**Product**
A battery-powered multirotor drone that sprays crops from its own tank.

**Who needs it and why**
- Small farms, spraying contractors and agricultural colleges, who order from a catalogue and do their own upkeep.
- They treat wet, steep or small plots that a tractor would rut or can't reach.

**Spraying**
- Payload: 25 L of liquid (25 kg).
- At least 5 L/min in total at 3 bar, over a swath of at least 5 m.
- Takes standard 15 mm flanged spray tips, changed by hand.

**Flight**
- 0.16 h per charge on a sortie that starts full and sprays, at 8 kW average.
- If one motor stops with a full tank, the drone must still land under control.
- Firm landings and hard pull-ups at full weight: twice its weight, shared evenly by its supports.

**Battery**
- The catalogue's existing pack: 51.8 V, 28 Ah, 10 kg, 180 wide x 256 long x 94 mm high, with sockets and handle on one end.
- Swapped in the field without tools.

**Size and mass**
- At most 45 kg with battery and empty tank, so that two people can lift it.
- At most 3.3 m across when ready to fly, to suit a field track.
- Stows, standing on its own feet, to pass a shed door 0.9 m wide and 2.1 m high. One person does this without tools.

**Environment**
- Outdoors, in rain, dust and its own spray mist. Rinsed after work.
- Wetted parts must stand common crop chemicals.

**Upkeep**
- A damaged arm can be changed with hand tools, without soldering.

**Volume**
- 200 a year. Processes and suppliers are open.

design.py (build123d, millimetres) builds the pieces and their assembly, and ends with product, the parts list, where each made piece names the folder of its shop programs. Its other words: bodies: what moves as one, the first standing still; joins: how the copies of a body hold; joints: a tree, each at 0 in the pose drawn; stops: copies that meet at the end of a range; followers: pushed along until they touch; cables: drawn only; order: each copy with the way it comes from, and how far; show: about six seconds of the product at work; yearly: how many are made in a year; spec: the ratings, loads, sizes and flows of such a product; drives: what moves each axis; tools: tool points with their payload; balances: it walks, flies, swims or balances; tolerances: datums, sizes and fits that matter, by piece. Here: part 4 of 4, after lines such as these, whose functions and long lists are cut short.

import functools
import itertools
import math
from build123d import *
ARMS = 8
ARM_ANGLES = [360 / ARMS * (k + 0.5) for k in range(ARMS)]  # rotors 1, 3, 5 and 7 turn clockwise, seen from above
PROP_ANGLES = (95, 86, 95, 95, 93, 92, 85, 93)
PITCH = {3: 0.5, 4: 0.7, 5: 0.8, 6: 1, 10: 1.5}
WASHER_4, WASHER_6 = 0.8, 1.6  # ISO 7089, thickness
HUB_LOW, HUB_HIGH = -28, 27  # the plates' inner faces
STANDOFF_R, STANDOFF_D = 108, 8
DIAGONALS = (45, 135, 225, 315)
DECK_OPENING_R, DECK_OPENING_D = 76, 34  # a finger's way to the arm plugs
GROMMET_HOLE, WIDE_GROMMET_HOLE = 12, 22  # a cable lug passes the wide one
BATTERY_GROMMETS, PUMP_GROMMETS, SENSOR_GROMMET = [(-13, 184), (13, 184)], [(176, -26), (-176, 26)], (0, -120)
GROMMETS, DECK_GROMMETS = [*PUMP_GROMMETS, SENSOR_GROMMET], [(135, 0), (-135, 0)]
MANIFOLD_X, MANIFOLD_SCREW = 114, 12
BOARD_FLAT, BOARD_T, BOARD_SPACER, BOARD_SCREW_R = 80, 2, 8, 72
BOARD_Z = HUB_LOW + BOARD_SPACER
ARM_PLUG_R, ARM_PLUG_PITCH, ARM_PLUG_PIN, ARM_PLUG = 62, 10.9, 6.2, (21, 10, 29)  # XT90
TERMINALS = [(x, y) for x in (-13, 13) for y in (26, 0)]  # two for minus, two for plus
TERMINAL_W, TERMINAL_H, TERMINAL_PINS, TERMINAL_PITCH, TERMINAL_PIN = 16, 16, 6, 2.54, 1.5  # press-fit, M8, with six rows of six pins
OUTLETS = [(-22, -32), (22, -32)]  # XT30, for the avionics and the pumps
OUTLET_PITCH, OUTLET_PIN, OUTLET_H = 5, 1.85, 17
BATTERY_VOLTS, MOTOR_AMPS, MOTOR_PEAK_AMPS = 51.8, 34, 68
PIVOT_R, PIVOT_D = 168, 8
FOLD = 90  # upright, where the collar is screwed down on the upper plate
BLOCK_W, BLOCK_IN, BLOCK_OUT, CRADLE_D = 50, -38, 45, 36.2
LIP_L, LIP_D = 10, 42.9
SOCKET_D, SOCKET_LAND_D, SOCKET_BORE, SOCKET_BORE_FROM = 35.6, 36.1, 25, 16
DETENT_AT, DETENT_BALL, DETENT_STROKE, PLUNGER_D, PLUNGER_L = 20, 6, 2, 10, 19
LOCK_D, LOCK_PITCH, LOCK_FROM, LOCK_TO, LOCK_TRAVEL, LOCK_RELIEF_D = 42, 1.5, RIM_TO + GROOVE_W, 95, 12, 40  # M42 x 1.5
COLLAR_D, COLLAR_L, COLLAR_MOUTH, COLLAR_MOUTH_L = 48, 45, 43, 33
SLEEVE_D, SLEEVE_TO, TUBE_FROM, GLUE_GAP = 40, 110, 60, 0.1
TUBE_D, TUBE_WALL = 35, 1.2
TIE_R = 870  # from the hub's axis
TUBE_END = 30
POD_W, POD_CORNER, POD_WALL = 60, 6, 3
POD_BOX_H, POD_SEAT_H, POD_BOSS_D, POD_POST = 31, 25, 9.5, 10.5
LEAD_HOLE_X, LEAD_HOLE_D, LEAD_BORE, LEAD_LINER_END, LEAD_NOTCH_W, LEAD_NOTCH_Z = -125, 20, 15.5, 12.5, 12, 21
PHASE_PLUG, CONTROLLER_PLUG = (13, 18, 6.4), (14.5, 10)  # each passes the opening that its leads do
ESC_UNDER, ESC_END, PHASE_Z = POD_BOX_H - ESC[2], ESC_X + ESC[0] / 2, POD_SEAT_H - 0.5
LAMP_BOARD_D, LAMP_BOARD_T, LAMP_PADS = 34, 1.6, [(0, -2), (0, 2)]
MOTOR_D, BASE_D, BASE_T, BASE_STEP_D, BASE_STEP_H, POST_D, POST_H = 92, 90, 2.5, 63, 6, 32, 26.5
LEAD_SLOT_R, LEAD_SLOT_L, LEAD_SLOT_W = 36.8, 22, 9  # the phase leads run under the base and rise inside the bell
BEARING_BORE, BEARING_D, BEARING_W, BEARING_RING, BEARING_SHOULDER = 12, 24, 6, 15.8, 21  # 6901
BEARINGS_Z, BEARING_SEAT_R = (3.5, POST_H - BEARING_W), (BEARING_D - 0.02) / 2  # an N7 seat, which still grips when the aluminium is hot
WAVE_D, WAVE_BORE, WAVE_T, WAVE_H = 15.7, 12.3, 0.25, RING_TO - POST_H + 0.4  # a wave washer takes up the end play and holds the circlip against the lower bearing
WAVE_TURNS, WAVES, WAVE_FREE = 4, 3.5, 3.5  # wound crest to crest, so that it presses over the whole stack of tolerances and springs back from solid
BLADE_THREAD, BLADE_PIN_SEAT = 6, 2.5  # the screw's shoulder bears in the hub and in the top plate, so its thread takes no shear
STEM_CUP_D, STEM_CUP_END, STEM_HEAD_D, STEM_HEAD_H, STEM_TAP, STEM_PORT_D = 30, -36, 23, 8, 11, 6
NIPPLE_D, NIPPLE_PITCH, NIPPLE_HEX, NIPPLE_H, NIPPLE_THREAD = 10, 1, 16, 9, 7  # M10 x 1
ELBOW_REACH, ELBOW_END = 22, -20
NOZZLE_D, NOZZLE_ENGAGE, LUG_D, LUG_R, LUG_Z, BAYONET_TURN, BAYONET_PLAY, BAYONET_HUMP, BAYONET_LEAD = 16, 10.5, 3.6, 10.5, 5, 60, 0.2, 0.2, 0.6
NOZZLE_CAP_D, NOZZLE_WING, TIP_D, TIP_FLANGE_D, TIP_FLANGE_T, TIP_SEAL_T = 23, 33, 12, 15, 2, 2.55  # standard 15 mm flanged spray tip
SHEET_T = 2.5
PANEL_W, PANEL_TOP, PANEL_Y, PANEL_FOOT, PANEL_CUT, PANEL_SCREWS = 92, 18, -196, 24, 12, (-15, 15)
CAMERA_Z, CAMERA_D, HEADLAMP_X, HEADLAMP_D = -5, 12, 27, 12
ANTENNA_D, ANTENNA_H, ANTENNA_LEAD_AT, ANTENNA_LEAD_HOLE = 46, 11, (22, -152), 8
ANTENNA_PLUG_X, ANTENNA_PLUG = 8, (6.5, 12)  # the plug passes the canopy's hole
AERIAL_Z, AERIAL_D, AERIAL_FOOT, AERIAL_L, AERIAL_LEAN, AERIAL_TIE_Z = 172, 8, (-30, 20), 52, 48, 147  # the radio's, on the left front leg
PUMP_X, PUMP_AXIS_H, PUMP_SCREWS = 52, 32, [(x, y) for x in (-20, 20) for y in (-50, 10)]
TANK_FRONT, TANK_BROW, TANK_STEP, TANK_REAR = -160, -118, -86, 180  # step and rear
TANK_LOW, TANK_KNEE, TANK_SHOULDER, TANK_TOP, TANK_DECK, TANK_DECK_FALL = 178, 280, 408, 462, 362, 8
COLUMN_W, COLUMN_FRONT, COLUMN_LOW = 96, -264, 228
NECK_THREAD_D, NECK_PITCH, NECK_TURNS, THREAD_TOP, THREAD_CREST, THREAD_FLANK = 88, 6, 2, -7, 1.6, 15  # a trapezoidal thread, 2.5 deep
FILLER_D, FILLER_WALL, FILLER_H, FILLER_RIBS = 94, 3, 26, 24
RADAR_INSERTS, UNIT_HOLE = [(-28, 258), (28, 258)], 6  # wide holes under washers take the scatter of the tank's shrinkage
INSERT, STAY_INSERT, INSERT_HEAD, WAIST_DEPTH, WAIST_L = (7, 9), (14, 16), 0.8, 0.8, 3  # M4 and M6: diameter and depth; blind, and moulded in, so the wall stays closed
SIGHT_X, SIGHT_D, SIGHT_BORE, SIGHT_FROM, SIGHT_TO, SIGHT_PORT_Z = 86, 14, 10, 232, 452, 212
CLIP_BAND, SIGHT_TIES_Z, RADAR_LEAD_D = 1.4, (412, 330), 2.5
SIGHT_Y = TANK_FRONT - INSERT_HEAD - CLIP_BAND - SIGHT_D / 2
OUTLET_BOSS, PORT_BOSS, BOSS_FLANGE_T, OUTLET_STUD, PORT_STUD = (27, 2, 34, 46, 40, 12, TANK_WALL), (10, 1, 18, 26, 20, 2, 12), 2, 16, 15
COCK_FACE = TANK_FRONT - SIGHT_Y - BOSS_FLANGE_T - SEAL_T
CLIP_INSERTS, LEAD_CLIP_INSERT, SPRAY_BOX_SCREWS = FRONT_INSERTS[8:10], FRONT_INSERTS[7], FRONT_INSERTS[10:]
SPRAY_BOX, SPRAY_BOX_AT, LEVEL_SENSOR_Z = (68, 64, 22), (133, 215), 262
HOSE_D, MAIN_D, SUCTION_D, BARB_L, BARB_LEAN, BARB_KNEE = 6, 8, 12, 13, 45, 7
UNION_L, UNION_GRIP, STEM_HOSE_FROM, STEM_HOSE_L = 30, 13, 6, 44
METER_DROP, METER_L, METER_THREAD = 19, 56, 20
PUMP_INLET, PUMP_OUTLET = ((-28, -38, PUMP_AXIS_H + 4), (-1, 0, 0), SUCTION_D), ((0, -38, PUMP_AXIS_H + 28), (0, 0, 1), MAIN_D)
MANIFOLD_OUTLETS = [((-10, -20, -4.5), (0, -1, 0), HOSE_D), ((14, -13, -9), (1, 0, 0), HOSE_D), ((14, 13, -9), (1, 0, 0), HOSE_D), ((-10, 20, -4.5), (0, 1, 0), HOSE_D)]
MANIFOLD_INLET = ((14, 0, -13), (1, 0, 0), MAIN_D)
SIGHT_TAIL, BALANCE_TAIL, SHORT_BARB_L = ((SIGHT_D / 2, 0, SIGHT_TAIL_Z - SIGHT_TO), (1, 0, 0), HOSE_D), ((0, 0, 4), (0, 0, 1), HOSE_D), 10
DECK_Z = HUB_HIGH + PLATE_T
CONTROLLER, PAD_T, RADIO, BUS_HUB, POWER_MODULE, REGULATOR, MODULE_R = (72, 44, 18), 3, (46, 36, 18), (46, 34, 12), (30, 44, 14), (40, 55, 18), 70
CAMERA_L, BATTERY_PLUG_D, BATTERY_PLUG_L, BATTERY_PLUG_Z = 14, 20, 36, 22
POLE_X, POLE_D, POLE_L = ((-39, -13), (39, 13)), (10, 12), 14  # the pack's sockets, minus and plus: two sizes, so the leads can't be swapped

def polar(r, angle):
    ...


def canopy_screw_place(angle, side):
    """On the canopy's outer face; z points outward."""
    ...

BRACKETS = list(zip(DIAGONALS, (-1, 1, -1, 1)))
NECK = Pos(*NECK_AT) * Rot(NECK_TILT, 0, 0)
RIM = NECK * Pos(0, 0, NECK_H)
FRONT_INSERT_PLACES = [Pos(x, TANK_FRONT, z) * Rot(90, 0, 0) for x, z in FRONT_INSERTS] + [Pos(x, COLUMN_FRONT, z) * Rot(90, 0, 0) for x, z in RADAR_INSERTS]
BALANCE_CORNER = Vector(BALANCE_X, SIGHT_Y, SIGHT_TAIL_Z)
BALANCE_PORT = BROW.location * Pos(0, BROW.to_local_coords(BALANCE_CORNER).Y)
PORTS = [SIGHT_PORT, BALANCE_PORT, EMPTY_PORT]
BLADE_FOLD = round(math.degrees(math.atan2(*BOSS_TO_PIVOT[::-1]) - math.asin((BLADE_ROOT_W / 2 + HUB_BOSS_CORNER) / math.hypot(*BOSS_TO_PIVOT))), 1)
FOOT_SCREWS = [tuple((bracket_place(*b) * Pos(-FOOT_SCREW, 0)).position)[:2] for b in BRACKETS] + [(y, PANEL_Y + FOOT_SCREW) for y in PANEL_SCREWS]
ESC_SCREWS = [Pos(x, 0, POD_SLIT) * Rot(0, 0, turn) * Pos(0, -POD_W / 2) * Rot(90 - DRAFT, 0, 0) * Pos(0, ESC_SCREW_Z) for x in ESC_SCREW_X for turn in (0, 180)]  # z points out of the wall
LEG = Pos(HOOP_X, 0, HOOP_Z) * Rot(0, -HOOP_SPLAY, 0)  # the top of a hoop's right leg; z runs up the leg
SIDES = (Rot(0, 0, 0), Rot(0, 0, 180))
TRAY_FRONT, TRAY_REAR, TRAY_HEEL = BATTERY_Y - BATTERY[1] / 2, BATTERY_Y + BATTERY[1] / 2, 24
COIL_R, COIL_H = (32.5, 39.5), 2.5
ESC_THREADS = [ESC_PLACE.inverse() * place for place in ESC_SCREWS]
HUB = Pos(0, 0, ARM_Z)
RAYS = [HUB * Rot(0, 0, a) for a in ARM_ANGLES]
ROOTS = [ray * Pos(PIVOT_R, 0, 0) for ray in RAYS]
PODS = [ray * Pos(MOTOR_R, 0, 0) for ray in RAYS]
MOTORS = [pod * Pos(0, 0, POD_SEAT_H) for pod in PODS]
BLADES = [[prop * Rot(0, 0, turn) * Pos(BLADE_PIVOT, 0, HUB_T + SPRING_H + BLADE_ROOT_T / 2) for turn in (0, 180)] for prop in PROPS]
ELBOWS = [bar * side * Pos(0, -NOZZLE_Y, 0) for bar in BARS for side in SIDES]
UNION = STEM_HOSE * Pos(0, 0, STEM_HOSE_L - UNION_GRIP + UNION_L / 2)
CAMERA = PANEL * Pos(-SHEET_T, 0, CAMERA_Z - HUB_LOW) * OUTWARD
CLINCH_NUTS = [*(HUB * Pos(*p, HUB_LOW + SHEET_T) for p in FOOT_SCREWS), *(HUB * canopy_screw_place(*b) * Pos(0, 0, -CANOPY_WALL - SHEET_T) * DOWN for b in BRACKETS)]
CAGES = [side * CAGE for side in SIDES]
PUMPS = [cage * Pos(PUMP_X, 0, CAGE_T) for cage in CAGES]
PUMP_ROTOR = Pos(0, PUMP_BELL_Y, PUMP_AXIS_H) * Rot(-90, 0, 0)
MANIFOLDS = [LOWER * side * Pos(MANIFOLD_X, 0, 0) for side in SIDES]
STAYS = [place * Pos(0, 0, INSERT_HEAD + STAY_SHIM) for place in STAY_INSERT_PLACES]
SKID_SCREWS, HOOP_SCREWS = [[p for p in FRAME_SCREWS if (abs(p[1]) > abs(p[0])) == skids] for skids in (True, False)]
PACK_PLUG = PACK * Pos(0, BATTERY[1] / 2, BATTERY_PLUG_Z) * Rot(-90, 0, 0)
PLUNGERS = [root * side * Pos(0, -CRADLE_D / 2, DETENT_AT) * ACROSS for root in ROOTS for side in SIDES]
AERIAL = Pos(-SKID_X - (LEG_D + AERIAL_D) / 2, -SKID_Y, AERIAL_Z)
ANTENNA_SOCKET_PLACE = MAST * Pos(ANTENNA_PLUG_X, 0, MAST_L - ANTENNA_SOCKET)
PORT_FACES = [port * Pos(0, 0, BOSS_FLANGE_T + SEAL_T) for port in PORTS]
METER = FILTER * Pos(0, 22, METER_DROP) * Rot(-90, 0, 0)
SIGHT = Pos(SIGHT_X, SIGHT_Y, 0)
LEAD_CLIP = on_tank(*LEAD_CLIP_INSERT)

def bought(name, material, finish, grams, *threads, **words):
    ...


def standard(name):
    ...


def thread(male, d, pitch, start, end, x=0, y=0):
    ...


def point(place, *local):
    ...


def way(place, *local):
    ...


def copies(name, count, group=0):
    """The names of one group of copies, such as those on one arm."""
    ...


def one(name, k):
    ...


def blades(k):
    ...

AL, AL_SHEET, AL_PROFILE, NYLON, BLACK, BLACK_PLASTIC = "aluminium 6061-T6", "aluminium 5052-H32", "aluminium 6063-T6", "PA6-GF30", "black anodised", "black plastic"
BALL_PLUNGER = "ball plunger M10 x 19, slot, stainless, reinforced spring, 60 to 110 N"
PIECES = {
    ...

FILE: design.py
    **{name: standard("ISO4762 M4x10") for name in ("Clip screw with locking patch", "Manifold screw with locking patch")},
    **{name: standard("ISO4762 M4x8") for name in ("Bracket screw with thread lock", "Pump screw with locking patch")},
    "Board screw with thread lock": standard("ISO4762 M3x6"),
    **{name: standard("ISO7380 M4x8") for name in ("Canopy screw with locking patch", "Controller screw with thread lock")},
    **{name: bought(f"socket cap screw M4 x {length} with captive washer, ISO 10644", "stainless steel A2", "stainless steel", grams, thread(True, 4, PITCH[4], 0, WASHER_4 - length))
       for name, length, grams in (("Lid screw with thread lock", 45, 5.7), ("Motor screw with thread lock", 40, 5.2),
                                   ("Spray controller screw with locking patch", 30, 4.2), ("Radar screw with locking patch", 10, 2))},
    "Propeller screw with thread lock": standard("ISO4762 M4x25"),
    "Stem screw with thread lock": standard("ISO4762 M5x12"),
    "Cage screw": standard("ISO4762 M6x40"),
    "Frame screw with thread lock": standard("ISO4762 M6x45"),
    "Tank screw with thread lock": standard("ISO4762 M6x90"),
    "Cage nut": standard("ISO7040 M6"),
    "Pivot nut": standard("ISO7040 M6"),
    "Clinch nut": standard("CLINCH M4"),
    "Panel nut": bought("thin panel nut M12x1, hexagon 14, 2 thick, brass", "brass", "black paint", 0.9, thread(False, CAMERA_D, 1, 0, 2)),
    "Mast screw with locking patch": standard("ISO4762 M3x10"),
    "Mast set screw with locking patch": standard("ISO4026 M3x5"),
    "Clamp seat screw with thread lock": standard("ISO4762 M6x14"),
    "Clamp screw with thread lock": standard("ISO4762 M5x25"),
    "Stay washer": standard("ISO7089 M6"),
    "Cage washer": standard("ISO7089 M6"),
    "Collar O-ring": {"bought": "ORING 39.5x2", "material": "rubber FKM", "finish": "black rubber"},
    "Bearing outer ring": {"bought": "BEARING 6901"},  # ordered sealed and with C3 clearance, of which the tight seat takes 0.008
    "Bearing inner ring": {"bought": "BEARING 6901"},
    "Pivot screw": bought("shoulder screw 8 x 50, M6, ISO 7379, stainless", "stainless steel A2", "stainless steel", 27, thread(True, 6, 1, 0, -11)),
    "Blade screw with thread lock": bought("low-head shoulder screw 8 x 16, M6 x 6, stainless", "stainless steel A2", "stainless steel", 10, thread(True, BLADE_THREAD, 1, 0, -6)),
    "Ball plunger with thread lock": bought(BALL_PLUNGER, "stainless steel 303", "stainless steel", 7, thread(True, PLUNGER_D, PITCH[PLUNGER_D], 0, PLUNGER_L)),
    "Plunger ball": bought(BALL_PLUNGER, "stainless steel 420, hardened", "stainless steel", 0.9),
    "Detent bush": bought("drill bush DIN 179 A 5 x 8 x 8, stainless, hardened", "stainless steel 420, hardened", "stainless steel", 1.9),
    "Compression sleeve": bought("aluminium spacer sleeve 7 x 4.3 x 33.5", "aluminium", BLACK, 2.2),
    "Stay shim": bought("aluminium spacer 14 x 6.4 x 5", "aluminium", BLACK, 1.6),
    "Wave washer": bought(f"crest-to-crest wave washer {WAVE_BORE} x {WAVE_D} x {WAVE_T}, 17-7PH, {WAVE_TURNS} turns of {WAVES} waves, {WAVE_FREE} free, 40 N at 1.85",
                          "stainless spring steel", "stainless steel", 0.6, flexible=True),
    "Pivot bush": bought("wrapped composite bush 8 x 10 x 8", "mild steel strip with sintered bronze and PTFE lining", "tin-plated steel", 1.7),
    "Tube pin": bought("slotted spring pin ISO 8752 4 x 45, stainless", "stainless spring steel", "stainless steel", 2.7),
    "Shaft circlip": bought("shaft circlip DIN 471 12 x 1, groove 11.5 x 1.1", "stainless spring steel", "stainless steel", 0.5, flexible=True),
    "Blade spring washer": bought("disc spring 18 x 8.2 x 0.5, 1.1 high, 200 N", "stainless spring steel", "stainless steel", 0.8, flexible=True),
    "Blade washer": bought("ptfe washer 8.2 x 20 x 0.5", "PTFE", "white plastic", 0.3),
    "Standoff": bought("aluminium round spacer M4 x 55, threaded, outside 8", "aluminium", "red anodised", 6, thread(False, 4, 0.7, 0, HUB_HIGH - HUB_LOW)),
    "Board spacer": bought("aluminium round spacer M3 x 8, threaded, outside 6", "aluminium", "red anodised", 0.5, thread(False, 3, 0.5, 0, BOARD_SPACER)),
    **{name: bought(f"nylon snap-in grommet for a {hole} mm hole, bore {hole - 2}, 3 mm panel", "pa66", BLACK_PLASTIC, grams, flexible=True)
       for name, hole, grams in (("Grommet", GROMMET_HOLE, 0.4), ("Sensor grommet", WIDE_GROMMET_HOLE, 0.8), ("Battery grommet", WIDE_GROMMET_HOLE, 0.8), ("Deck grommet", DECK_OPENING_D, 1.2))},
    **{name: bought("cable tie 7.6 x 200, UV-stabilised nylon, 540 N", "pa66", BLACK_PLASTIC, 3) for name in ("Hose tie", "Aerial tie")},
    "Sight tie": bought("cable tie 3.6 x 100, UV-stabilised nylon, 180 N", "pa66", BLACK_PLASTIC, 0.5),
    "Motor stator": bought("brushless outrunner motor kit 8318, 100 KV, 60 V 34 A, 3 kW peak, 36 slots 42 poles, potted", "copper on silicon steel", "copper", 385),
    "Magnet ring": bought("brushless outrunner motor kit 8318, 100 KV, 60 V 34 A, 3 kW peak, 36 slots 42 poles, potted", "steel ring with neodymium magnets", "black paint", 150),
    "Speed controller": bought("potted FOC speed controller, 14S 60 V 80 A, sensorless, with 12 V lamp output", "potted circuit board in an aluminium shell", BLACK_PLASTIC, 72,
                               *[{"male": False, "d": 4, "pitch": PITCH[4], "from": point(place, 0, 0, -POD_WALL), "to": point(place, 0, 0, -10)} for place in ESC_THREADS]),
    "Arm plug": bought("XT90 board socket with plug, keyed, 90 A", "nylon with gold-plated brass", "#f0b820 plastic", 15),
    "Controller plug": bought("round sealed plug, keyed, two poles 80 A and four signal pins", "nylon with gold-plated brass", BLACK_PLASTIC, 6),
    "Phase plug": bought("motor plug, three 4 mm bullets, 80 A", "nylon with gold-plated brass", BLACK_PLASTIC, 5),
    "Antenna plug": bought("round sealed push-pull plug, keyed, four poles", "nylon with gold-plated brass", BLACK_PLASTIC, 1),
    "Radio aerial": bought("whip aerial 2.4 GHz with knuckle and coaxial lead", "TPU over copper", BLACK_PLASTIC, 7),
    "Outlet plug": bought("XT30 board socket with plug, keyed, 30 A", "nylon with gold-plated brass", "#f0b820 plastic", 2),
    "Battery terminal": bought("press-fit power terminal M8, 36 compliant pins, 300 A, with angled lug and silicone boot", "tinned brass", "tin", 32),
    "Flight controller": bought("flight controller 5 V 5 W, two inertial units and barometer, coated board", "aluminium case", "dark grey anodised", 90),
    "Radio": bought("radio and video link 12 V 6 W, with fan, coated board", "ABS case", BLACK_PLASTIC, 60),
    "Bus hub": bought("CAN bus hub board, coated, 12 V 1 W, in a case", "circuit board in an ABS case", BLACK_PLASTIC, 35),
    "Power module": bought("power module 14S to 5.3 V and 12 V, 30 W, coated board", "aluminium case", BLACK, 40),
    "Pump regulator": bought("step-down regulator 14S to 12 V, 15 A, coated board", "aluminium case", BLACK, 74),
    "Camera": bought("FPV camera 12 V 1 W, M12 lens", "ABS case with glass lens", BLACK_PLASTIC, 12, thread(True, CAMERA_D, 1, 0, SHEET_T + 3)),
    "Headlamp": bought("LED spot lamp 12 V 1 W, M12 x 1", "aluminium with PC lens", "white plastic", 8, thread(True, HEADLAMP_D, 1, 0, -CAMERA_L)),
    "Satellite antenna": bought("GNSS antenna with compass, 5 V", "ASA case", "white plastic", 30),
    "Battery": bought("lithium polymer battery 14S 51.8 V 28 Ah, with handle, twin outlets, protection board, fuse and thermistor", "lithium polymer cells in a PC case", "dark grey plastic", 10000),
    "Battery plug minus": bought("battery plug, one pole, 10 mm bullet, 300 A", "nylon with gold-plated copper", BLACK_PLASTIC, 32),
    "Battery plug plus": bought("anti-spark battery plug, one pole, 12 mm bullet, 300 A", "nylon with gold-plated copper", "#d03018 plastic", 38),
    "Battery strap": bought("hook-and-loop strap 25 x 500", "nylon webbing", "black fabric", 12, flexible=True),
    "Foot wrap": bought("self-adhesive PVC foam tape 25 wide, wound 2 thick", "PVC foam", "#b8b8b4 plastic", 12, flexible=True),
    "Tube plug": bought("ribbed tube plug, round 22 x 1.5", "LDPE", BLACK_PLASTIC, 2, flexible=True),
    "Tank insert": bought("blind mould-in insert M4, knurled", "stainless steel 316", "stainless steel", 2, thread(False, 4, 0.7, INSERT_HEAD, 1 - INSERT[1])),
    "Stay insert": bought("blind mould-in insert M6, knurled", "stainless steel 316", "stainless steel", 17, thread(False, 6, 1, INSERT_HEAD, 1 - STAY_INSERT[1])),
    **{name: bought(f"spin-weld tank boss, tapped M{d} x {pitch}", "HDPE", "#e6e6ea plastic", grams, thread(False, d, pitch, high, -deep))
       for name, (d, pitch, *_, high, deep), grams in (("Outlet boss", OUTLET_BOSS, 10), ("Port boss", PORT_BOSS, 3))},
    "Strainer": bought("filler strainer basket 65, 50 mesh", "PP with stainless mesh", "white plastic", 15),
    "Vent valve": bought("umbrella and duckbill valve 16 mm, in at 5 mbar, out at 50 mbar", "rubber FKM", "green rubber", 0.4),
    "Outlet seal": bought("flat seal 36 x 27.2 x 1.5", "rubber FKM", "black rubber", 1.2),
    "Port seal": bought("flat seal 16 x 10.2 x 1.5", "rubber FKM", "black rubber", 0.3),
    "Balance tail": bought("hose tail M10 x 1, for 6 mm hose", "PP", BLACK_PLASTIC, 2, thread(True, *PORT_BOSS[:2], 0, -PORT_STUD)),
    "Empty switch": bought("optical level sensor 5 V, M10 x 1", "polysulfone", BLACK_PLASTIC, 6, thread(True, *PORT_BOSS[:2], 0, -PORT_STUD)),
    "Drain cock": bought("sight tube foot with drain cock and hollow bolt M10 x 1", "brass", "nickel", 80,
                         {"male": True, "d": PORT_BOSS[0], "pitch": PORT_BOSS[1], "from": [0, COCK_FACE, 0], "to": [0, COCK_FACE + PORT_STUD, 0]}),
    "Sight vent": bought("solvent-weld elbow for 10 mm tube, with a tail for 6 mm hose", "PVC", BLACK_PLASTIC, 2),
    "Level sensor": bought("clip-on capacitive level sensor 5 V, for 14 mm tube", "ABS case", "white plastic", 5),
    "Sight clip": bought("nylon P-clip 14 mm, 12 wide, M4, black", "pa6", BLACK_PLASTIC, 1.5),
    "Lead clip": bought("nylon P-clip 5 mm, 12 wide, M4, black", "pa6", BLACK_PLASTIC, 1),
    "Radar": bought("24 GHz terrain and obstacle radar, 12 V 2 W", "ASA case", BLACK_PLASTIC, 90),
    "Spray controller": bought("spray controller 12 V, with level and flow inputs", "ASA case", BLACK_PLASTIC, 80),
    "Outlet filter": bought("tank outlet filter, swivel stud M27 x 2, 80 mesh, with drain cock", "PP with FKM seals", BLACK_PLASTIC, 45, thread(True, *OUTLET_BOSS[:2], 0, -OUTLET_STUD),
                            {"male": False, "d": METER_THREAD, "pitch": 1.5, "from": [0, 22, METER_DROP], "to": [0, 11, METER_DROP]}),
    "Flow meter": bought("turbine flow meter 5 V, 1 to 12 L/min, two outlets", "PP", BLACK_PLASTIC, 40, thread(True, METER_THREAD, 1.5, 0, -10)),
    "Pump body": bought("diaphragm pump with brushless motor and driver, 12 V 60 W, 5 L/min, 4 bar", "PP-GF30 head with FKM valves and brass inserts", BLACK_PLASTIC, 290, *[thread(False, 4, 0.7, 0, 10, *p) for p in PUMP_SCREWS]),
    "Pump rotor": bought("diaphragm pump with brushless motor and driver, 12 V 60 W, 5 L/min, 4 bar", "steel and aluminium", BLACK, 80),
    "Manifold": bought("hose manifold, one 8 mm inlet, four 6 mm outlets", "PP with brass inserts", BLACK_PLASTIC, 18, *[thread(False, 4, 0.7, 0, -9, 0, y) for y in (-MANIFOLD_SCREW, MANIFOLD_SCREW)]),
    "Stem hose": bought("polyurethane hose 6 x 4, 10 bar", "TPU", "#c4c4bc plastic", 1, flexible=True, tube=HOSE_D),
    "Hose union": bought("push-in union, 6 mm tube, 10 bar", "PBT", BLACK_PLASTIC, 4),
    "Stem elbow": bought("swivel hose tail M6, 45 degrees, with seal", "acetal", BLACK_PLASTIC, 2, thread(True, STEM_PORT_D, 1, 0, -4.5)),
    "Nipple": bought("hexagon swivel nipple M10 x 1, with seals", "brass", "nickel", 18, thread(True, NIPPLE_D, NIPPLE_PITCH, 0, -NIPPLE_THREAD), thread(True, NIPPLE_D, NIPPLE_PITCH, NIPPLE_H, NIPPLE_H + NIPPLE_THREAD)),
    "Anti-drip valve": bought("anti-drip diaphragm valve M10 x 1, opens at 0.5 bar", "PP with FKM diaphragm", BLACK_PLASTIC, 8, thread(True, NIPPLE_D, NIPPLE_PITCH, 0, NIPPLE_THREAD)),
    "Tip seal": bought("flat seal 15 x 9 x 3", "rubber FKM", "black rubber", 0.6),
    "Spray tip": bought("flat-fan spray tip 110-01, 15 mm flange", "acetal", "#1560d0 plastic", 1),
}

BODIES, JOINS, JOINTS, STOPS, FOLLOWERS, DRIVES = {"frame": []}, [], [], [], [], []
# The collar locks the spread arm at 0, on the root block, and the folded arm at STOWED, on the upper plate.
STOWED, UNLOCKED = (360 * travel / LOCK_PITCH for travel in (DECK_Z - BLOCK_OUT, LOCK_TRAVEL))
for k, (root, motor) in enumerate(zip(ROOTS, MOTORS)):
    n = k + 1
    BODIES[f"arm {n}"] = [
        *(one(name, k) for name in ("Arm socket", "Collar O-ring", "Arm tube", "Tube pin", "Hose tie", "Pod upper", "Pod lower", "Controller lid", "Speed controller", "Lamp board", "Lamp lens", "Motor base",
                                    "Motor stator", "Phase plug", "Controller plug", "Nozzle stem", "Stem screw with thread lock", "Stem elbow", "Stem hose", "Hose union", "Nipple", "Nozzle tee", "Anti-drip valve")),
        *(c for name in ("Pivot bush", "Detent bush", "Bearing outer ring", "Branch tube", "Nozzle elbow", "Tip seal", "Spray tip", "Nozzle cap") for c in copies(name, 2, k)),
        *(c for name in ("Lid screw with thread lock", "Controller screw with thread lock", "Motor screw with thread lock", "Compression sleeve") for c in copies(name, 4, k))]
    BODIES[f"collar {n}"] = [one("Lock collar", k)]
    BODIES[f"rotor {n}"] = [
        *(one(name, k) for name in ("Motor shaft", "Shaft circlip", "Wave washer", "Rotor cap", "Magnet ring", "Propeller hub", "Propeller plate")), *copies("Bearing inner ring", 2, k),
        *copies("Propeller screw with thread lock", 4, k), *(c for name in ("Blade spring washer", "Blade washer", "Blade screw with thread lock") for c in copies(name, 2, k))]
    JOINTS += [
        {"name": f"fold {n}", "type": "hinge", "on": "frame", "moves": f"arm {n}", "at": point(root), "axis": way(root, 0, -1, 0), "range": [0, FOLD], "after": {f"lock {n}": UNLOCKED}},
        {"name": f"lock {n}", "type": "screw", "on": f"arm {n}", "moves": f"collar {n}", "at": point(root), "axis": way(root, 1, 0, 0), "pitch": LOCK_PITCH, "range": [STOWED, UNLOCKED],
         "after": {f"fold {n}": FOLD}},
        {"name": f"rotor {n}", "type": "hinge", "on": f"arm {n}", "moves": f"rotor {n}", "at": point(motor), "axis": [0, 0, 1]}]
    STOPS += [
        {"joint": f"fold {n}", "at": 0, "between": [one("Arm socket", k), one("Root block", k)]},
        {"joint": f"fold {n}", "at": FOLD, "between": [one("Arm socket", k), "Upper plate-1"]},
        {"joint": f"lock {n}", "at": STOWED, "between": [one("Lock collar", k), "Upper plate-1"]},
        {"joint": f"lock {n}", "at": UNLOCKED, "between": [one("Lock collar", k), one("Tube pin", k)]}]
    for letter, copy, bush, spring, place in zip("ab", blades(k), copies("Blade bush", 2, k), copies("Blade spring washer", 2, k), BLADES[k]):
        BODIES[f"blade {n}{letter}"] = [copy, bush]
        JOINS.append([copy, bush, "overmould"])
        JOINTS.append({"name": f"blade {n}{letter}", "type": "hinge", "on": f"rotor {n}", "moves": f"blade {n}{letter}", "at": point(place), "axis": [0, 0, 1], "range": [-BLADE_FOLD, BLADE_FOLD],
                       "holds_by": [spring, bush]})
        STOPS += [{"joint": f"blade {n}{letter}", "at": end, "between": [copy, one("Propeller hub", k)]} for end in (-BLADE_FOLD, BLADE_FOLD)]
    for letter, ball, bush, place in zip("ab", copies("Plunger ball", 2, k), copies("Detent bush", 2, k), PLUNGERS[2 * k:]):
        name = f"detent {n}{letter}"
        BODIES[name] = [ball]
        JOINTS.append({"name": name, "type": "slide", "on": "frame", "moves": name, "at": point(place), "axis": way(place, 0, 0, 1), "range": [0, DETENT_STROKE]})
        FOLLOWERS.append({"joint": name, "between": [ball, one("Arm socket", k), bush], "toward": -1})
    DRIVES.append({"joint": f"rotor {n}", "by": [one("Motor stator", k), one("Magnet ring", k)], "rated": 3.4, "peak": 6.5, "speed": 5000 * 6, "brake": False})
    JOINS += [[one(a, k), one(b, k), how] for a, b, how in (
        ("Arm tube", "Arm socket", "glue"), ("Tube pin", "Arm socket", "press"), ("Hose tie", "Arm tube", "tie"), ("Lamp board", "Lamp lens", "glue"),
        ("Speed controller", "Controller lid", "glue"), ("Motor stator", "Motor base", "glue"), ("Magnet ring", "Rotor cap", "glue"), ("Motor shaft", "Rotor cap", "press"),
        ("Stem hose", "Stem elbow", "press"), ("Hose union", "Stem hose", "press"), ("Phase plug", "Speed controller", "press"), ("Controller plug", "Speed controller", "press"))]
    JOINS += [[c, one(b, k), how] for a, b, how in (("Pivot bush", "Arm socket", "press"), ("Detent bush", "Arm socket", "press"), ("Bearing outer ring", "Motor base", "press"),
                                                    ("Bearing inner ring", "Motor shaft", "press"), ("Branch tube", "Nozzle tee", "glue")) for c in copies(a, 2, k)]
    JOINS += [[a, b, "glue"] for a, b in zip(copies("Branch tube", 2, k), copies("Nozzle elbow", 2, k))]
    JOINS += [[a, b, "snap"] for a, b in zip(copies("Nozzle cap", 2, k), copies("Nozzle elbow", 2, k))]
    JOINS.append([one("Arm plug", k), "Power board-1", "solder"])
for k, place in enumerate(PUMPS):
    BODIES[f"pump {k + 1}"] = [one("Pump rotor", k)]
    JOINTS.append({"name": f"pump {k + 1}", "type": "hinge", "on": "frame", "moves": f"pump {k + 1}", "at": point(place * PUMP_ROTOR), "axis": way(place, 0, 1, 0)})
    DRIVES.append({"joint": f"pump {k + 1}", "by": [one("Pump body", k), one("Pump rotor", k)], "rated": 0.15, "peak": 0.4, "speed": 3000 * 6, "brake": False})
BODIES["cap"] = ["Filler cap-1", "Cap gasket-1", "Vent valve-1"]
CAP_OFF = 360 * FILLER_H / NECK_PITCH
JOINTS.append({"name": "filler", "type": "screw", "on": "frame", "moves": "cap", "at": point(RIM), "axis": way(RIM, 0, 0, 1), "pitch": NECK_PITCH, "range": [0, CAP_OFF], "comes_out": True})
BATTERY_PLUGS = copies("Battery plug minus", 2) + copies("Battery plug plus", 2)
LOWER_GROMMETS = copies("Grommet", len(GROMMETS)) + copies("Battery grommet", 2)
UPPER_GROMMETS = [*copies("Grommet", len(GROMMETS + DECK_GROMMETS))[len(GROMMETS):], *copies("Deck grommet", len(DIAGONALS)), "Sensor grommet-1"]
MODULES = ["Radio-1", "Bus hub-1", "Power module-1", "Pump regulator-1"]
JOINS += [
    ["Side frame-1", "Side frame-2", "weld"], *([c, f, "weld"] for c in copies("Cross tube", 2) + copies("Frame splice", 2) for f in copies("Side frame", 2)),
    *([one("Tank stay", k), one("Cage hoop", k % 2), "weld"] for k in range(4)), *([one("Tube plug", k), one("Cage hoop", k // 2), "press"] for k in range(4)),
    *([one("Foot wrap", k), one("Side frame", k // 2), "glue"] for k in range(4)), *([c, "Battery tray-1", "tie"] for c in copies("Battery strap", 2)),
    *([c, "Lower plate-1", "snap"] for c in LOWER_GROMMETS), *([c, "Power board-1", "solder"] for c in copies("Outlet plug", 2)),
    *([c, "Power board-1", "press"] for c in copies("Battery terminal", len(TERMINALS))), ["Board shroud-1", "Lower plate-1", "glue"],
    *([one("Clamp cap", k), "Side frame-1" if x > 0 else "Side frame-2", "clamp"] for k, (x, _) in enumerate(SKID_SCREWS)),
    ["Aerial tie-1", "Side frame-2", "tie"], ["Aerial tie-1", "Radio aerial-1", "tie"], *([c, "Sight tube-1", "tie"] for c in copies("Sight tie", 2)),
    *([c, "Upper plate-1", "glue"] for c in ["Damping pad-1", *MODULES]), ["Flight controller-1", "Damping pad-1", "glue"], ["Battery mat-1", "Battery tray-1", "glue"],
    *([nut, sheet, "press"] for nut, sheet in zip(copies("Clinch nut", len(CLINCH_NUTS)), copies("Canopy bracket", 4) + ["Front panel-1"] * 2 + copies("Canopy bracket", 4))),
    *([c, "Upper plate-1", "snap"] for c in UPPER_GROMMETS),
    ["Antenna plug-1", "Satellite antenna-1", "press"], ["Satellite antenna-1", "Mast rod-1", "glue"],
    *([c, "Battery-1", "press"] for c in BATTERY_PLUGS),
    *([c, "Tank-1", "weld"] for c in ["Outlet boss-1", *copies("Port boss", len(PORTS))]),
    ["Strainer-1", "Tank-1", "rests"], ["Cap gasket-1", "Filler cap-1", "press"], ["Vent valve-1", "Filler cap-1", "snap"],
    ["Sight tube-1", "Drain cock-1", "glue"], ["Sight vent-1", "Sight tube-1", "glue"], ["Level sensor-1", "Sight tube-1", "clamp"]]


# ---- Order of assembly

UP, BELOW, FRONT, REAR = [0, 0, 1], [0, 0, -1], [0, -1, 0], [0, 1, 0]


def put(names, side=None, travel=None, **words):
    return {"put": [names] if isinstance(names, str) else list(names), **({"from": side, "travel": travel} if side else {}), **words}


def built(name, steps, side=None, travel=None, **words):
    return [{"group": name, "steps": steps}, put(f"@{name}", side, travel, **words)]


def arm_steps(k):
    n, ray = k + 1, RAYS[k]
    out, inward, left, right = way(ray, 1, 0, 0), way(ray, -1, 0, 0), way(ray, 0, 1, 0), way(ray, 0, -1, 0)
    mine = lambda name: one(name, k)
    pair = lambda name: zip(copies(name, 2, k), (right, left))
    bearings = zip(copies("Bearing outer ring", 2, k), copies("Bearing inner ring", 2, k), (BELOW, UP))
    bell = [put(mine("Rotor cap")), put(mine("Motor shaft"), UP, 40), put(mine("Magnet ring"), BELOW, 35)]  # then balanced to G2.5 with epoxy putty inside the cap
    motor = [put(mine("Motor base")), *(put([outer, inner], side, 15) for outer, inner, side in bearings), put(mine("Motor stator"), UP, 30), put(mine("Wave washer"), UP, 10),
             *built(f"bell {n}", bell, UP, 35), put(mine("Shaft circlip"), BELOW, 8)]
    controller = [put(mine("Controller lid")), put(mine("Speed controller"), BELOW, 10), put(mine("Controller plug"), BELOW, 10), put(mine("Phase plug"), out, 10)]
    lower = [put(mine("Pod lower")), put(mine("Nozzle stem"), BELOW, 15), put(mine("Stem screw with thread lock"), UP, 45), put(mine("Stem elbow"), inward, 10)]
    bar = [put(mine("Nozzle tee")), put(mine("Nipple"), UP, 12), put(mine("Anti-drip valve"), BELOW, 25),
           *(put(c, side, 15) for name in ("Branch tube", "Nozzle elbow") for c, side in pair(name)),
           *(step for i in (2 * k, 2 * k + 1) for step in built(f"nozzle {i + 1}", [put(one("Nozzle cap", i)), put(one("Spray tip", i), UP, 25), put(one("Tip seal", i), UP, 20)],
                                                                BELOW, 20, turn={"at": point(ELBOWS[i]), "axis": UP, "angle": -BAYONET_TURN}))]
    return [put(mine("Arm socket")), *(put(c, side, 15) for name in ("Pivot bush", "Detent bush") for c, side in pair(name)), put(mine("Collar O-ring"), out, 60),
            put(mine("Lock collar"), out, 70), put(mine("Arm tube"), out, 60), put(mine("Tube pin"), left, 50),
            put(mine("Root block"), inward, 90), put(mine("Pivot screw"), right, 70), put(mine("Pivot nut"), left, 15),
            *(put([c, ball], side, 15) for (c, side), ball in zip(pair("Ball plunger with thread lock"), copies("Plunger ball", 2, k))),
            *built(f"lower pod {n}", lower, BELOW, 30), *built(f"lamp {n}", [put(mine("Lamp lens")), put(mine("Lamp board"), inward, 10)], UP, 45), put(mine("Pod upper"), UP, 30),
            put(copies("Compression sleeve", 4, k), UP, 40), *built(f"lid {n}", controller, UP, 25), put(copies("Lid screw with thread lock", 4, k), BELOW, 50),
            *(put(c, way(ray * place, 0, 0, 1), 12) for c, place in zip(copies("Controller screw with thread lock", 4, k), ESC_SCREWS)),
            *built(f"motor {n}", motor, UP, 20), put(copies("Motor screw with thread lock", 4, k), BELOW, 40),
            *built(f"nozzle bar {n}", bar, BELOW, 15), *(put(mine(name), way(PODS[k] * UNION, 0, 0, 1), 15) for name in ("Stem hose", "Hose union")), put(mine("Hose tie"), in_place="tied")]


def bracket_steps(k):
    upright = len(FOOT_SCREWS) + k
    return [put(one("Canopy bracket", k)), put(one("Clinch nut", k), UP, 8), put(one("Clinch nut", upright), way(CLINCH_NUTS[upright], 0, 0, 1), 8)]


def propeller_steps(k):
    steps = [put(one("Propeller hub", k)), put(copies("Blade spring washer", 2, k), UP, 15),
             *(step for blade, bush in zip(blades(k), copies("Blade bush", 2, k)) for step in built(f"moulded {blade}", [put(bush), put(blade, UP, 15)], UP, 15)),
             put(copies("Blade washer", 2, k), UP, 15), put(one("Propeller plate", k), UP, 15), put(copies("Blade screw with thread lock", 2, k), UP, 25)]
    # The blades are a matched pair, and the propeller is balanced to G6.3, 6 g mm, before it goes on.
    return [*built(f"propeller {k + 1}", steps, UP, 20), put(copies("Propeller screw with thread lock", 4, k), UP, 25)]


BOARD_STEPS = [put("Power board-1"), put(copies("Arm plug", ARMS) + copies("Outlet plug", 2) + copies("Battery terminal", len(TERMINALS)), UP, 10)]
PANEL_STEPS = [put("Front panel-1"), put(copies("Clinch nut", 2, 2), UP, 10), put("Camera-1", REAR, 30), put(copies("Headlamp", 2), FRONT, 20),
               put("Panel nut-1", FRONT, 10), put(["Panel nut-2", "Panel nut-3"], REAR, 20)]
FRAME_STEPS = [put("Side frame-1"), put(copies("Cross tube", 2) + copies("Frame splice", 2), [-1, 0, 0], 60), put("Side frame-2", [-1, 0, 0], 60), put(copies("Foot wrap", 4), in_place="wound"),
               put("Radio aerial-1", [-1, 0, 0], 10), put("Aerial tie-1", in_place="tied")]
DECK_STEPS = [put("Upper plate-1"), put(["Mast foot-1", *UPPER_GROMMETS], UP, 10), put(copies("Mast screw with locking patch", 2), BELOW, 15)]
# The inserts are bolted into the mould, and the tank forms round them and shuts them in.
TANK_STEPS = [put(copies("Tank insert", len(FRONT_INSERT_PLACES)) + copies("Stay insert", len(STAYS))), put("Tank-1", REAR, 20), put("Outlet boss-1", BELOW, 10),
              *(put(one(name, k), way(port, 0, 0, 1), 20) for name in ("Port boss", "Port seal") for k, port in enumerate(PORTS)),
              put("Balance tail-1", way(BALANCE_PORT, 0, 0, 1), 20),
              put(["Lead clip-1", "Radar-1", "Spray controller-1"], FRONT, 20), put(["Clip screw with locking patch-3"] + copies("Radar screw with locking patch", 2) + copies("Spray controller screw with locking patch", 4), FRONT, 35)]
SIGHT_STEPS = [put("Sight tube-1"), put("Level sensor-1", BELOW, 60), put("Sight clip-2", UP, 170), put("Sight clip-1", UP, 110), put("Sight vent-1", UP, 15)]
ORDER = [
    put("Lower plate-1"), put(LOWER_GROMMETS, UP, 10),
    put(copies("Board spacer", 4) + copies("Standoff", 4), UP, 20),
    *(step for k in range(len(BRACKETS)) for step in built(f"bracket {k + 1}", bracket_steps(k), UP, 20)), *built("front panel", PANEL_STEPS, UP, 20),
    put(copies("Board screw with thread lock", 4) + copies("Standoff screw with thread lock", 4) + copies("Bracket screw with thread lock", len(FOOT_SCREWS)), BELOW, 15),
    *built("power board", BOARD_STEPS, UP, 60), put(copies("Board screw with thread lock", 4, 1), UP, 60), put("Board shroud-1", UP, 60),
    put(copies("Manifold", 2), BELOW, 20), put(copies("Manifold screw with locking patch", 4), UP, 20),
    *(step for k in range(ARMS) for step in (*built(f"arm {k + 1}", arm_steps(k), UP, 70), put(copies("Lower block screw with thread lock", 4, k), BELOW, 15))),
    *built("deck", DECK_STEPS, UP, 40),
    put(copies("Upper block screw with thread lock", 4 * ARMS) + copies("Standoff screw with thread lock", 4, 1), UP, 15),
    put(["Damping pad-1", *MODULES], UP, 20), put("Flight controller-1", UP, 25),
    put(copies("Saddle", 4) + copies("Frame clamp", 4), BELOW, 20), put(copies("Clamp seat screw with thread lock", 4), BELOW, 35),
    *built("landing frame", FRAME_STEPS, BELOW, 30), put(copies("Clamp cap", 4), BELOW, 20), put(copies("Clamp screw with thread lock", 8), BELOW, 30),
    *(step for k in range(2) for step in built(f"hoop {k + 1}", [put(one("Cage hoop", k)), put(one("Tank stay", k), [1, 0, 0], 80), put(one("Tank stay", k + 2), [-1, 0, 0], 80),
                                                                 *(put(c, way(side * LEG, 0, 0, -1), 15) for c, side in zip(copies("Tube plug", 2, k), SIDES))], BELOW, 30)),
    put(copies("Saddle washer", 4), BELOW, 15), *built("tray", [put("Battery tray-1"), put("Battery mat-1", UP, 110)], BELOW, 30), put(copies("Frame screw with thread lock", 4), BELOW, 50),
    {"group": "tank", "steps": TANK_STEPS}, put("@tank", path=[[0, -170, 0], [0, -60, 7], [0, -36, 0], [0, -16, 13], [0, -250, 0]]),
    put(copies("Stay shim", 4), BELOW, 20), *(put(one(name, k), way(STAYS[k], 0, 0, 1), 95) for name in ("Stay washer", "Tank screw with thread lock") for k in range(4)),
    put("Drain cock-1", FRONT, 25),
    {"group": "sight gauge", "steps": SIGHT_STEPS}, put("@sight gauge", path=[[0, 0, 12], [0, -40, 0]]), put(copies("Clip screw with locking patch", 2), FRONT, 15),
    put(copies("Sight tie", 2), in_place="tied"), put(["Outlet seal-1", "Empty switch-1"], BELOW, 25), *built("outlet", [put("Outlet filter-1"), put("Flow meter-1", FRONT, 15)], BELOW, 20),
    *(step for k, place in enumerate(CAGES) for step in (
        put(copies("Saddle washer", 4, k + 1), way(place, 1, 0, 0), 15), put(one("Side cage", k), way(place, 1, 0, 0), 30), put(copies("Cage washer", 4, k), way(place, 1, 0, 0), 10),
        put(copies("Cage screw", 4, k), way(place, 1, 0, 0), 45), put(copies("Saddle washer", 4, k + 3), way(place, -1, 0, 0), 15), put(copies("Cage nut", 4, k), way(place, -1, 0, 0), 15),
        put([one("Pump body", k), one("Pump rotor", k)], way(place, 0, 0, 1), 100), put(copies("Pump screw with locking patch", 4, k), way(place, 0, 0, -1), 15))),
    put("Strainer-1", way(RIM, 0, 0, 1), 60), *built("filler cap", [put("Filler cap-1"), put(["Cap gasket-1", "Vent valve-1"], way(RIM, 0, 0, -1), 30)], way(RIM, 0, 0, 1), 30, lead=NECK_PITCH, at=point(RIM)),
    put("Canopy-1", UP, 90), *(put(one("Canopy screw with locking patch", k), way(canopy_screw_place(*b), 0, 0, 1), 12) for k, b in enumerate(BRACKETS)),
    *built("mast", [put("Mast rod-1"), put("Satellite antenna-1", UP, 10)], UP, 20), put("Mast set screw with locking patch-1", FRONT, 10), put("Antenna plug-1", BELOW, 10),
    *(step for k in range(ARMS) for step in propeller_steps(k)),
    put("Battery-1", REAR, 280), *(put(c, in_place="tied") for c in copies("Battery strap", 2)), put(BATTERY_PLUGS, REAR, 20)]


# ---- Cables and hoses

def leg(body, place, *corners):
    return [(body, (place * Pos(*c)).position) for c in corners]


def fixed(*corners, place=HUB):
    return leg("frame", place, *corners)


def cable(d, finish, corners, bend=5):
    """A lead through the corners, each rounded to bend diameters, or to what its two legs leave room for."""
    runs = [b - a for (_, a), (_, b) in itertools.pairwise(corners)]
    turns = [math.radians(a.get_angle(b)) for a, b in itertools.pairwise(runs)]
    cuts = [0, *(bend * d * math.tan(turn / 2) for turn in turns), 0]
    room = [min(1, (run.length - 1.5) / max(a + b, 1)) for run, a, b in zip(runs, cuts, cuts[1:])]
    through = [(*corners[0], runs[0])]
    for k, ((body, corner), turn) in enumerate(zip(corners[1:], turns)):
        cut, before, after = cuts[k + 1] * min(room[k:k + 2]), runs[k].normalized(), runs[k + 1].normalized()
        middle = [(body, corner + (after - before).normalized() * cut * math.tan(turn / 4), before + after)] if turn > 0.8 else []
        through += [(body, corner - before * cut, before), *middle, (body, corner + after * cut, after)] if cut > 1 else [(body, corner, after)]
    through.append((*corners[-1], runs[-1]))
    return {"d": d, "finish": finish, "through": [[body, [round(v, 2) for v in at], [round(v, 4) for v in along.normalized()]] for body, at, along in through]}


# Rails and leads:
#   51.8 V, 188 A in hover with a full tank, 277 A at the motors' rating and 550 A for seconds: battery, its fuse, and at each pole two paths side by side, each a 300 A plug
#     (the plus ones anti-spark), a thin-walled 25 mm2 lead and a 300 A terminal of the power board. Pulling the plugs of one pole, or the radio's stop switch, cuts the drives. So does the flight controller, on the ground without radio.
#   51.8 V, 34 A each and 68 A for seconds: eight XT90 sockets, two 4 mm2 leads in each arm, 80 A plug, speed controller; from it an 80 A plug and three phase leads to the stator,
#     and two 12 V leads to the lamp board. An arm's harness is made up with its plugs and lamp, and is drawn in from the tube's outer end.
#   51.8 V, fused 2 A: XT30 outlet, twin lead, power module, which gives 5.3 V 3 A to the flight controller and 12 V 1.2 A to radio and bus hub.
#   51.8 V, fused 5 A: XT30 outlet, twin lead, pump regulator, which gives 12 V 5 A and a speed signal to each pump's driver in a three-core lead.
#   Signals: a two-core lead from the flight controller to each speed controller and to the pump regulator. Four-core leads carry supply and bus from the hub
#     to antenna, camera, headlamps, radar and spray controller, and from that to the flow meter, the level sensor (half load) and the empty switch (0.4 L: stop and return).
#     Coaxial leads join the camera to the radio, and the radio to its aerial.
#   The braided sleeve round each arm's leads at the fold, and the small plugs of the signal leads, are left out
RED, BLUE, DARK, GREY, HOSE = "red rubber", "blue rubber", "black rubber", "grey rubber", "#c4c4bc plastic"
PLUG_TOP, OUTLET_TOP, MODULE_Z = BOARD_Z + BOARD_T + ARM_PLUG[2], BOARD_Z + BOARD_T + OUTLET_H, DECK_Z + 7
LEAD_Y, NOTCH_Z, COIL_UNDER, HOSE_Z = 3.6, HUB_HIGH - 2.4, POD_SEAT_H + BASE_STEP_H - COIL_H, -(TUBE_D + HOSE_D) / 2
HARNESS_END = ESC_UNDER - CONTROLLER_PLUG[1]
CABLES = []


def tail(place, port, *lengths):
    """Points along a hose tail, from its root outward."""
    start, along, _ = port
    return fixed(*[Vector(start) + Vector(along) * length for length in lengths], place=place)

for k, (angle, ray, pod) in enumerate(zip(ARM_ANGLES, RAYS, PODS)):
    arm = f"arm {k + 1}"
    for pin, y, colour in ((ARM_PLUG_PITCH / 2, LEAD_Y, RED), (-ARM_PLUG_PITCH / 2, -LEAD_Y, DARK)):
        CABLES.append(cable(4, colour, fixed((ARM_PLUG_R, pin, PLUG_TOP), (ARM_PLUG_R, pin, NOTCH_Z), (STANDOFF_R + 2, y, NOTCH_Z), (138, y, 7), place=ray)
                            + leg(arm, ray, (PIVOT_R + 24, y, 7), (PIVOT_R + SLEEVE_TO, y, 7)) + leg(arm, pod, (LEAD_HOLE_X - 2, y, -6), (LEAD_HOLE_X - 2, y, HARNESS_END)), 4))
    x, y = polar(1, angle)
    sx, sy, broadside = math.copysign(1, x), math.copysign(1, y), abs(x) > abs(y)
    port, over, under = ((32, 22), (40, 38), (66, 52)) if broadside else ((26, 22), (36, 44), (50, 72))
    start = [(sx * u, sy * v, z) for (u, v), z in ((port, 42), (over, 42), (under, 18))]
    CABLES.append(cable(2.5, GREY, fixed(*start) + fixed((88, 0, 20), (STANDOFF_R + 2, 0, NOTCH_Z - 1), (138, 0, 10.5), place=ray) + leg(arm, ray, (PIVOT_R + 24, 0, 10.5), (PIVOT_R + SLEEVE_TO, 0, 10.5))
                        + leg(arm, pod, (LEAD_HOLE_X - 5, 0, -2), (LEAD_HOLE_X - 5, 0, HARNESS_END))))
    for y, colour in ((-3.8, RED), (0, DARK), (3.8, BLUE)):
        CABLES.append(cable(3.6, colour, leg(arm, pod, (ESC_END + PHASE_PLUG[0], y, PHASE_Z), (-LEAD_SLOT_R - 2.8, y, PHASE_Z - 2.9), (-COIL_R[0] - 2, y, COIL_UNDER)), 3))
    for (_, y), colour in zip(LAMP_PADS, (DARK, RED)):
        CABLES.append(cable(1.5, colour, leg(arm, pod, (LEAD_HOLE_X + 4, y, HARNESS_END), (LEAD_HOLE_X + 4, y, 0), (TUBE_END, y, 0))))
    manifold = MANIFOLDS[0 if sx > 0 else 1]
    outlet = MANIFOLD_OUTLETS[{(False, -1): 0, (True, -1): 1, (True, 1): 2, (False, 1): 3}[broadside, sx * sy]]
    if broadside:  # each hose hangs in a bight under the hub, which the folding arm draws out
        feed = tail(manifold, outlet, BARB_L, 77) + fixed((sx * 200, sy * 24, -145), (sx * 250, sy * 30, -145), (sx * 278, sy * 30, -95)) + leg(arm, ray, (450, 0, HOSE_Z))
    else:
        feed = tail(manifold, outlet, BARB_L, 80) + fixed((sx * 195, sy * 100, -62), (sx * 195, sy * 150, -30), (sx * 116, sy * 168, -35.5)) + fixed((330, 0, -80), place=ray) + leg(arm, ray, (600, 0, -55), (TIE_R - 50, 0, HOSE_Z))
    CABLES.append(cable(HOSE_D, HOSE, feed + leg(arm, pod * UNION, (0, 0, (HOSE_Z - UNION.position.Z) / math.sin(math.radians(BARB_LEAN))), (0, 0, UNION_L / 2)), 25))

for k, (tx, ty) in enumerate(TERMINALS):
    (x, y), pole, s, upper = BATTERY_GROMMETS[k // 2], POLE_X[k // 2][k % 2], math.copysign(1, tx), k % 2
    y, z = y + (4.5 if upper else -4.5), HUB_HIGH - (4.8 if upper else 13.8)
    bight = fixed((pole, 0, BATTERY_PLUG_L), (pole, 0, 80), place=PACK_PLUG)  # long enough to be unplugged and swung out of the pack's way
    rise = fixed((pole, TRAY_REAR + 80, z - 83), (x, y, z - 83), (x, y, z))
    CABLES.append(cable(8.5, (DARK, RED)[k // 2], bight + rise + fixed((s * 4.5, 122, z), (s * 4.5, ty + 28, z), (tx, ty + 2, BOARD_Z + BOARD_T + TERMINAL_H)), 3.6))
for (x, y), unit in zip(OUTLETS, (POWER_MODULE, REGULATOR)):
    s = math.copysign(1, x)
    CABLES.append(cable(4, DARK, fixed((x, y, OUTLET_TOP), (x, y, 16), (s * 42, -62, 16), (s * 66, -46, 40), (s * 74, -unit[1] / 2, MODULE_Z + 2))))
MODULE_IN = MODULE_R - POWER_MODULE[0] / 2
HUB_FACE = -MODULE_R - BUS_HUB[1] / 2
CABLES += [
    *(cable(3, DARK, fixed((s * (MODULE_R - unit[0] / 2), 0, MODULE_Z + 1), (s * CONTROLLER[0] / 2, 0, MODULE_Z + 1))) for s, unit in ((-1, POWER_MODULE), (1, REGULATOR))),
    *(cable(3, DARK, fixed((0, s * CONTROLLER[1] / 2, MODULE_Z + 1), (0, s * (MODULE_R - unit[1] / 2), MODULE_Z + 1))) for s, unit in ((1, RADIO), (-1, BUS_HUB))),
    *(cable(2.5, RED, fixed((-MODULE_IN - 5, s * POWER_MODULE[1] / 2, DECK_Z + 3), (-MODULE_IN - 5, s * 30, DECK_Z + 3), (-34, s * 60, DECK_Z + 3), (-RADIO[0] / 2, s * 60, DECK_Z + 3))) for s in (1, -1)),
    cable(2, DARK, fixed((0, 0, -ANTENNA_PLUG[1]), (0, 0, -22), place=ANTENNA_SOCKET_PLACE) + fixed((*ANTENNA_LEAD_AT, 76), (*ANTENNA_LEAD_AT, 42), (8, -130, 46), (4, -104, 46), (4, HUB_FACE, MODULE_Z + 2))),
    cable(2, DARK, fixed((0, 0, -CAMERA_L), place=CAMERA) + fixed((0, -140, CAMERA_Z), (0, -124, 10), (0, -124, 41), (0, HUB_FACE, MODULE_Z + 2))),
    cable(2, GREY, fixed((0, -4, -CAMERA_L), place=CAMERA) + fixed((-4, -140, CAMERA_Z), (-6, -119, 10), (-6, -119, 54), (-12, -20, 55), (-12, 30, 55), (-12, 38, MODULE_Z + 4),
                                                                   (-12, MODULE_R - RADIO[1] / 2, MODULE_Z + 4))),
    cable(2.5, DARK, fixed((-RADIO[0] / 2, MODULE_R, MODULE_Z + 6), (-40, MODULE_R, MODULE_Z + 8), (-96, 10, 50), (DECK_GROMMETS[1][0], -2.5, 48), (DECK_GROMMETS[1][0], -2.5, 8),
                           (PUMP_GROMMETS[1][0], PUMP_GROMMETS[1][1] - 2.5, -10), (PUMP_GROMMETS[1][0], PUMP_GROMMETS[1][1] - 2.5, -46), (-282, 14, -50))
          + fixed((0, 180, 250), (0, 0, 110), (0, 0, AERIAL_FOOT[1]), place=AERIAL)),
    cable(HOSE_D, DARK, tail(SIGHT * Pos(0, 0, SIGHT_TO), SIGHT_TAIL, SHORT_BARB_L) + [("frame", BALANCE_CORNER)] + tail(PORT_FACES[1], BALANCE_TAIL, SHORT_BARB_L)),
    *(cable(1.5, DARK, fixed((s * HEADLAMP_X, PANEL_Y + CAMERA_L, CAMERA_Z), (s * HEADLAMP_X, -173, CAMERA_Z), (s * 8, -165, CAMERA_Z), (s * 6, -112, CAMERA_Z), (s * 6, -112, MODULE_Z - 2),
                             (s * 10, HUB_FACE, MODULE_Z - 2))) for s in (-1, 1))]
CLIPPED = (LEAD_CLIP * Pos(SIGHT_X - CLIP_INSERTS[0][0], 0, 2.5 + CLIP_BAND)).position
BOX_Y, BOX_TOP = TANK_FRONT - SPRAY_BOX[2] / 2, SPRAY_BOX_AT[1] + SPRAY_BOX[1] / 2
RADAR_Y, RADAR_Z = COLUMN_FRONT - 18, RADAR_INSERTS[0][1]
ALONG_SIGHT = [(SIGHT_X - (SIGHT_D + RADAR_LEAD_D) / 2 - off, SIGHT_Y, z) for tie_z, (_, clip_z) in zip(SIGHT_TIES_Z, CLIP_INSERTS) for z, off in ((tie_z + 6, 0.1), (tie_z - 6, 0.1), (clip_z, 2.2))]
CABLES += [
    cable(4.5, GREY, fixed((1.5, HUB_FACE, MODULE_Z - 1), (1.5, SENSOR_GROMMET[1], MODULE_Z - 1))
          + fixed((1.5, SENSOR_GROMMET[1], 478), (CLIPPED.X - 20, CLIPPED.Y, 436), (CLIPPED.X, CLIPPED.Y, 395), (CLIPPED.X, CLIPPED.Y, BOX_TOP), place=Pos()), 4),
    cable(RADAR_LEAD_D, DARK, fixed((-4, HUB_FACE, MODULE_Z - 1), (-2.3, SENSOR_GROMMET[1], MODULE_Z - 1))
          + fixed((-2.3, SENSOR_GROMMET[1], 474), (72, SIGHT_Y, 462), *ALONG_SIGHT, (74, SIGHT_Y, RADAR_Z + 18), (56, RADAR_Y, RADAR_Z + 8), (23, RADAR_Y, RADAR_Z + 8), place=Pos()), 8),
    cable(2, DARK, fixed((SIGHT_X + SIGHT_D / 2 + 2, SIGHT_Y, LEVEL_SENSOR_Z + 12), (105, SIGHT_Y, LEVEL_SENSOR_Z + 12), (124, BOX_Y, BOX_TOP), place=Pos())),
    cable(2.5, DARK, fixed((0, 0, 16), (0, 0, 32), place=PORT_FACES[2]) + fixed((SPRAY_BOX_AT[0] + 12, BOX_Y, 160), (SPRAY_BOX_AT[0] + 12, BOX_Y, BOX_TOP - SPRAY_BOX[1]), place=Pos())),
    cable(2.5, DARK, fixed((0, -14, 25), (0, -32, 25), place=METER) + fixed((SPRAY_BOX_AT[0], BOX_Y, 165), (SPRAY_BOX_AT[0], BOX_Y, BOX_TOP - SPRAY_BOX[1]), place=Pos()))]
PUMP_LEAD_STARTS = ([(MODULE_R + REGULATOR[0] / 2, 2, MODULE_Z + 7), (DECK_GROMMETS[0][0], 2, MODULE_Z + 7), (DECK_GROMMETS[0][0], 2, 8)],
                    [(MODULE_R - 10, 2, DECK_Z + REGULATOR[2]), (MODULE_R - 10, 2, 63), (-70, 2, 63), (DECK_GROMMETS[1][0], 2, 48), (DECK_GROMMETS[1][0], 2, 8)])
for start, (x, y), side, pump, manifold in zip(PUMP_LEAD_STARTS, PUMP_GROMMETS, SIDES, PUMPS, MANIFOLDS):
    s = math.copysign(1, x)
    CABLES += [
        cable(4, DARK, fixed(*start, (x, y + 2, -10), (x, y + 2, -52), (s * 262, y, -60)) + fixed((0, 0, 130), (0, 0, PUMP_AXIS_H + 24), place=pump), 3.2),
        cable(MAIN_D, DARK, tail(pump, PUMP_OUTLET, BARB_L, 120) + tail(manifold, MANIFOLD_INLET, 130, BARB_L), 15),
        cable(SUCTION_D, HOSE, fixed((s * (9 + BARB_L), METER.position.Y - METER_L, METER.position.Z), (s * 110, METER.position.Y - METER_L, METER.position.Z), place=Pos())
              + fixed((192, PUMP_INLET[0][1], METER.position.Z), place=side) + tail(pump, PUMP_INLET, 80, BARB_L))]


ARM_NUMBERS = range(1, ARMS + 1)
AT_WORK = {**{f"rotor {n}": 1440 * (-1) ** n for n in ARM_NUMBERS}, "pump 1": 1440, "pump 2": 1440}
ALONG_ARMS = {f"rotor {n}": AT_WORK[f"rotor {n}"] + 90 * (-1) ** n + 90 - angle for n, angle in zip(ARM_NUMBERS, PROP_ANGLES)}


def all_arms(joint, value):
    return {f"{joint} {n}": value for n in ARM_NUMBERS}


SHOW = [{"light": True, "seconds": 0.2}, {"move": AT_WORK, "seconds": 3, "steady": True}, {"move": {**ALONG_ARMS, **all_arms("lock", UNLOCKED)}, "seconds": 0.8},
        {"move": all_arms("fold", FOLD), "seconds": 1.2}, {"move": all_arms("lock", STOWED), "seconds": 0.4}, {"move": all_arms("lock", UNLOCKED), "seconds": 0.4},
        {"move": all_arms("fold", 0), "seconds": 1}, {"move": all_arms("lock", 0), "seconds": 0.4}]
FLOWS = [{"of": "water", "bar": 0, "in": point(NECK), "out": point(METER, 20, 0, METER_L), "bore": 5},
         *({"of": "water", "bar": 3, "in": point(PODS[0] * UNION, 0, 0, UNION_L / 2 - 2), "out": point(place, 0, 0, ELBOW_END - TIP_SEAL_T - 5), "bore": 1} for place in ELBOWS[:2])]
FULL_THRUST = 150  # newtons of one rotor at 4800 rpm; with a full tank each hovers at 83 N, 3550 rpm and 2.7 N m

product = {
    "name": "Agricultural spraying octocopter drone, 25 L",
    "yearly": 200,
    "pieces": PIECES, "bodies": BODIES, "joins": JOINS, "joints": JOINTS, "stops": STOPS, "followers": FOLLOWERS, "drives": DRIVES, "cables": CABLES, "order": ORDER, "show": SHOW,
    "balances": True,  # it flies
    "tolerances": {
        "Motor base": {"general": "ISO 2768-fH", "datums": [[BASE_STEP_D / 2 - 2, 0, 0], [BEARING_SEAT_R, 0, BEARINGS_Z[0] + 1]],
                       "features": [{"at": [BEARING_SEAT_R, 0, z + BEARING_W / 2], "size": "JS7", "position": 0.03, "ra": 0.8} for z in BEARINGS_Z]},
        "Motor shaft": {"general": "ISO 2768-fH", "features": [{"at": [BEARING_BORE / 2, 0, POST_H / 2], "size": "h6", "ra": 0.8}]},
        "Root block": {"general": "ISO 2768-mK", "datums": [[BLOCK_OUT, 0, HUB_LOW + 2], [BLOCK_OUT + LIP_L / 2, 0, -CRADLE_D / 2]],
                       "features": [{"at": [BLOCK_OUT + LIP_L / 2, 0, -CRADLE_D / 2], "size": "H8"}, {"at": [BLOCK_OUT + LIP_L / 2, 0, -LIP_D / 2], "size": "h8", "position": 0.04}]},
        "Arm socket": {"general": "ISO 2768-mK", "features": [{"at": [SOCKET_LAND_D / 2, 0, BLOCK_OUT + LIP_L / 2], "size": "h8"}]},
        "Lock collar": {"general": "ISO 2768-mK", "features": [{"at": [COLLAR_MOUTH / 2, 0, LIP_L / 2], "size": "H8"}]},
        "together": [["Propeller hub", "Propeller plate"]]},
    "tools": [{"on": "Tank-1", "at": [0, 0, TANK_KNEE], "payload_kg": 25}],
    "spec": {"grams": 43000,  # an estimate, with battery and an empty tank
             "volts": BATTERY_VOLTS, "watts": 8000, "run_hours": 0.16, "use": "outdoor, wet", "flows": FLOWS,
             "loads": [{"on": "Motor base-1", "newtons": FULL_THRUST, "way": UP, "at": point(MOTORS[0])}, {"on": "Tank-1", "newtons": 250, "way": BELOW}]},
}
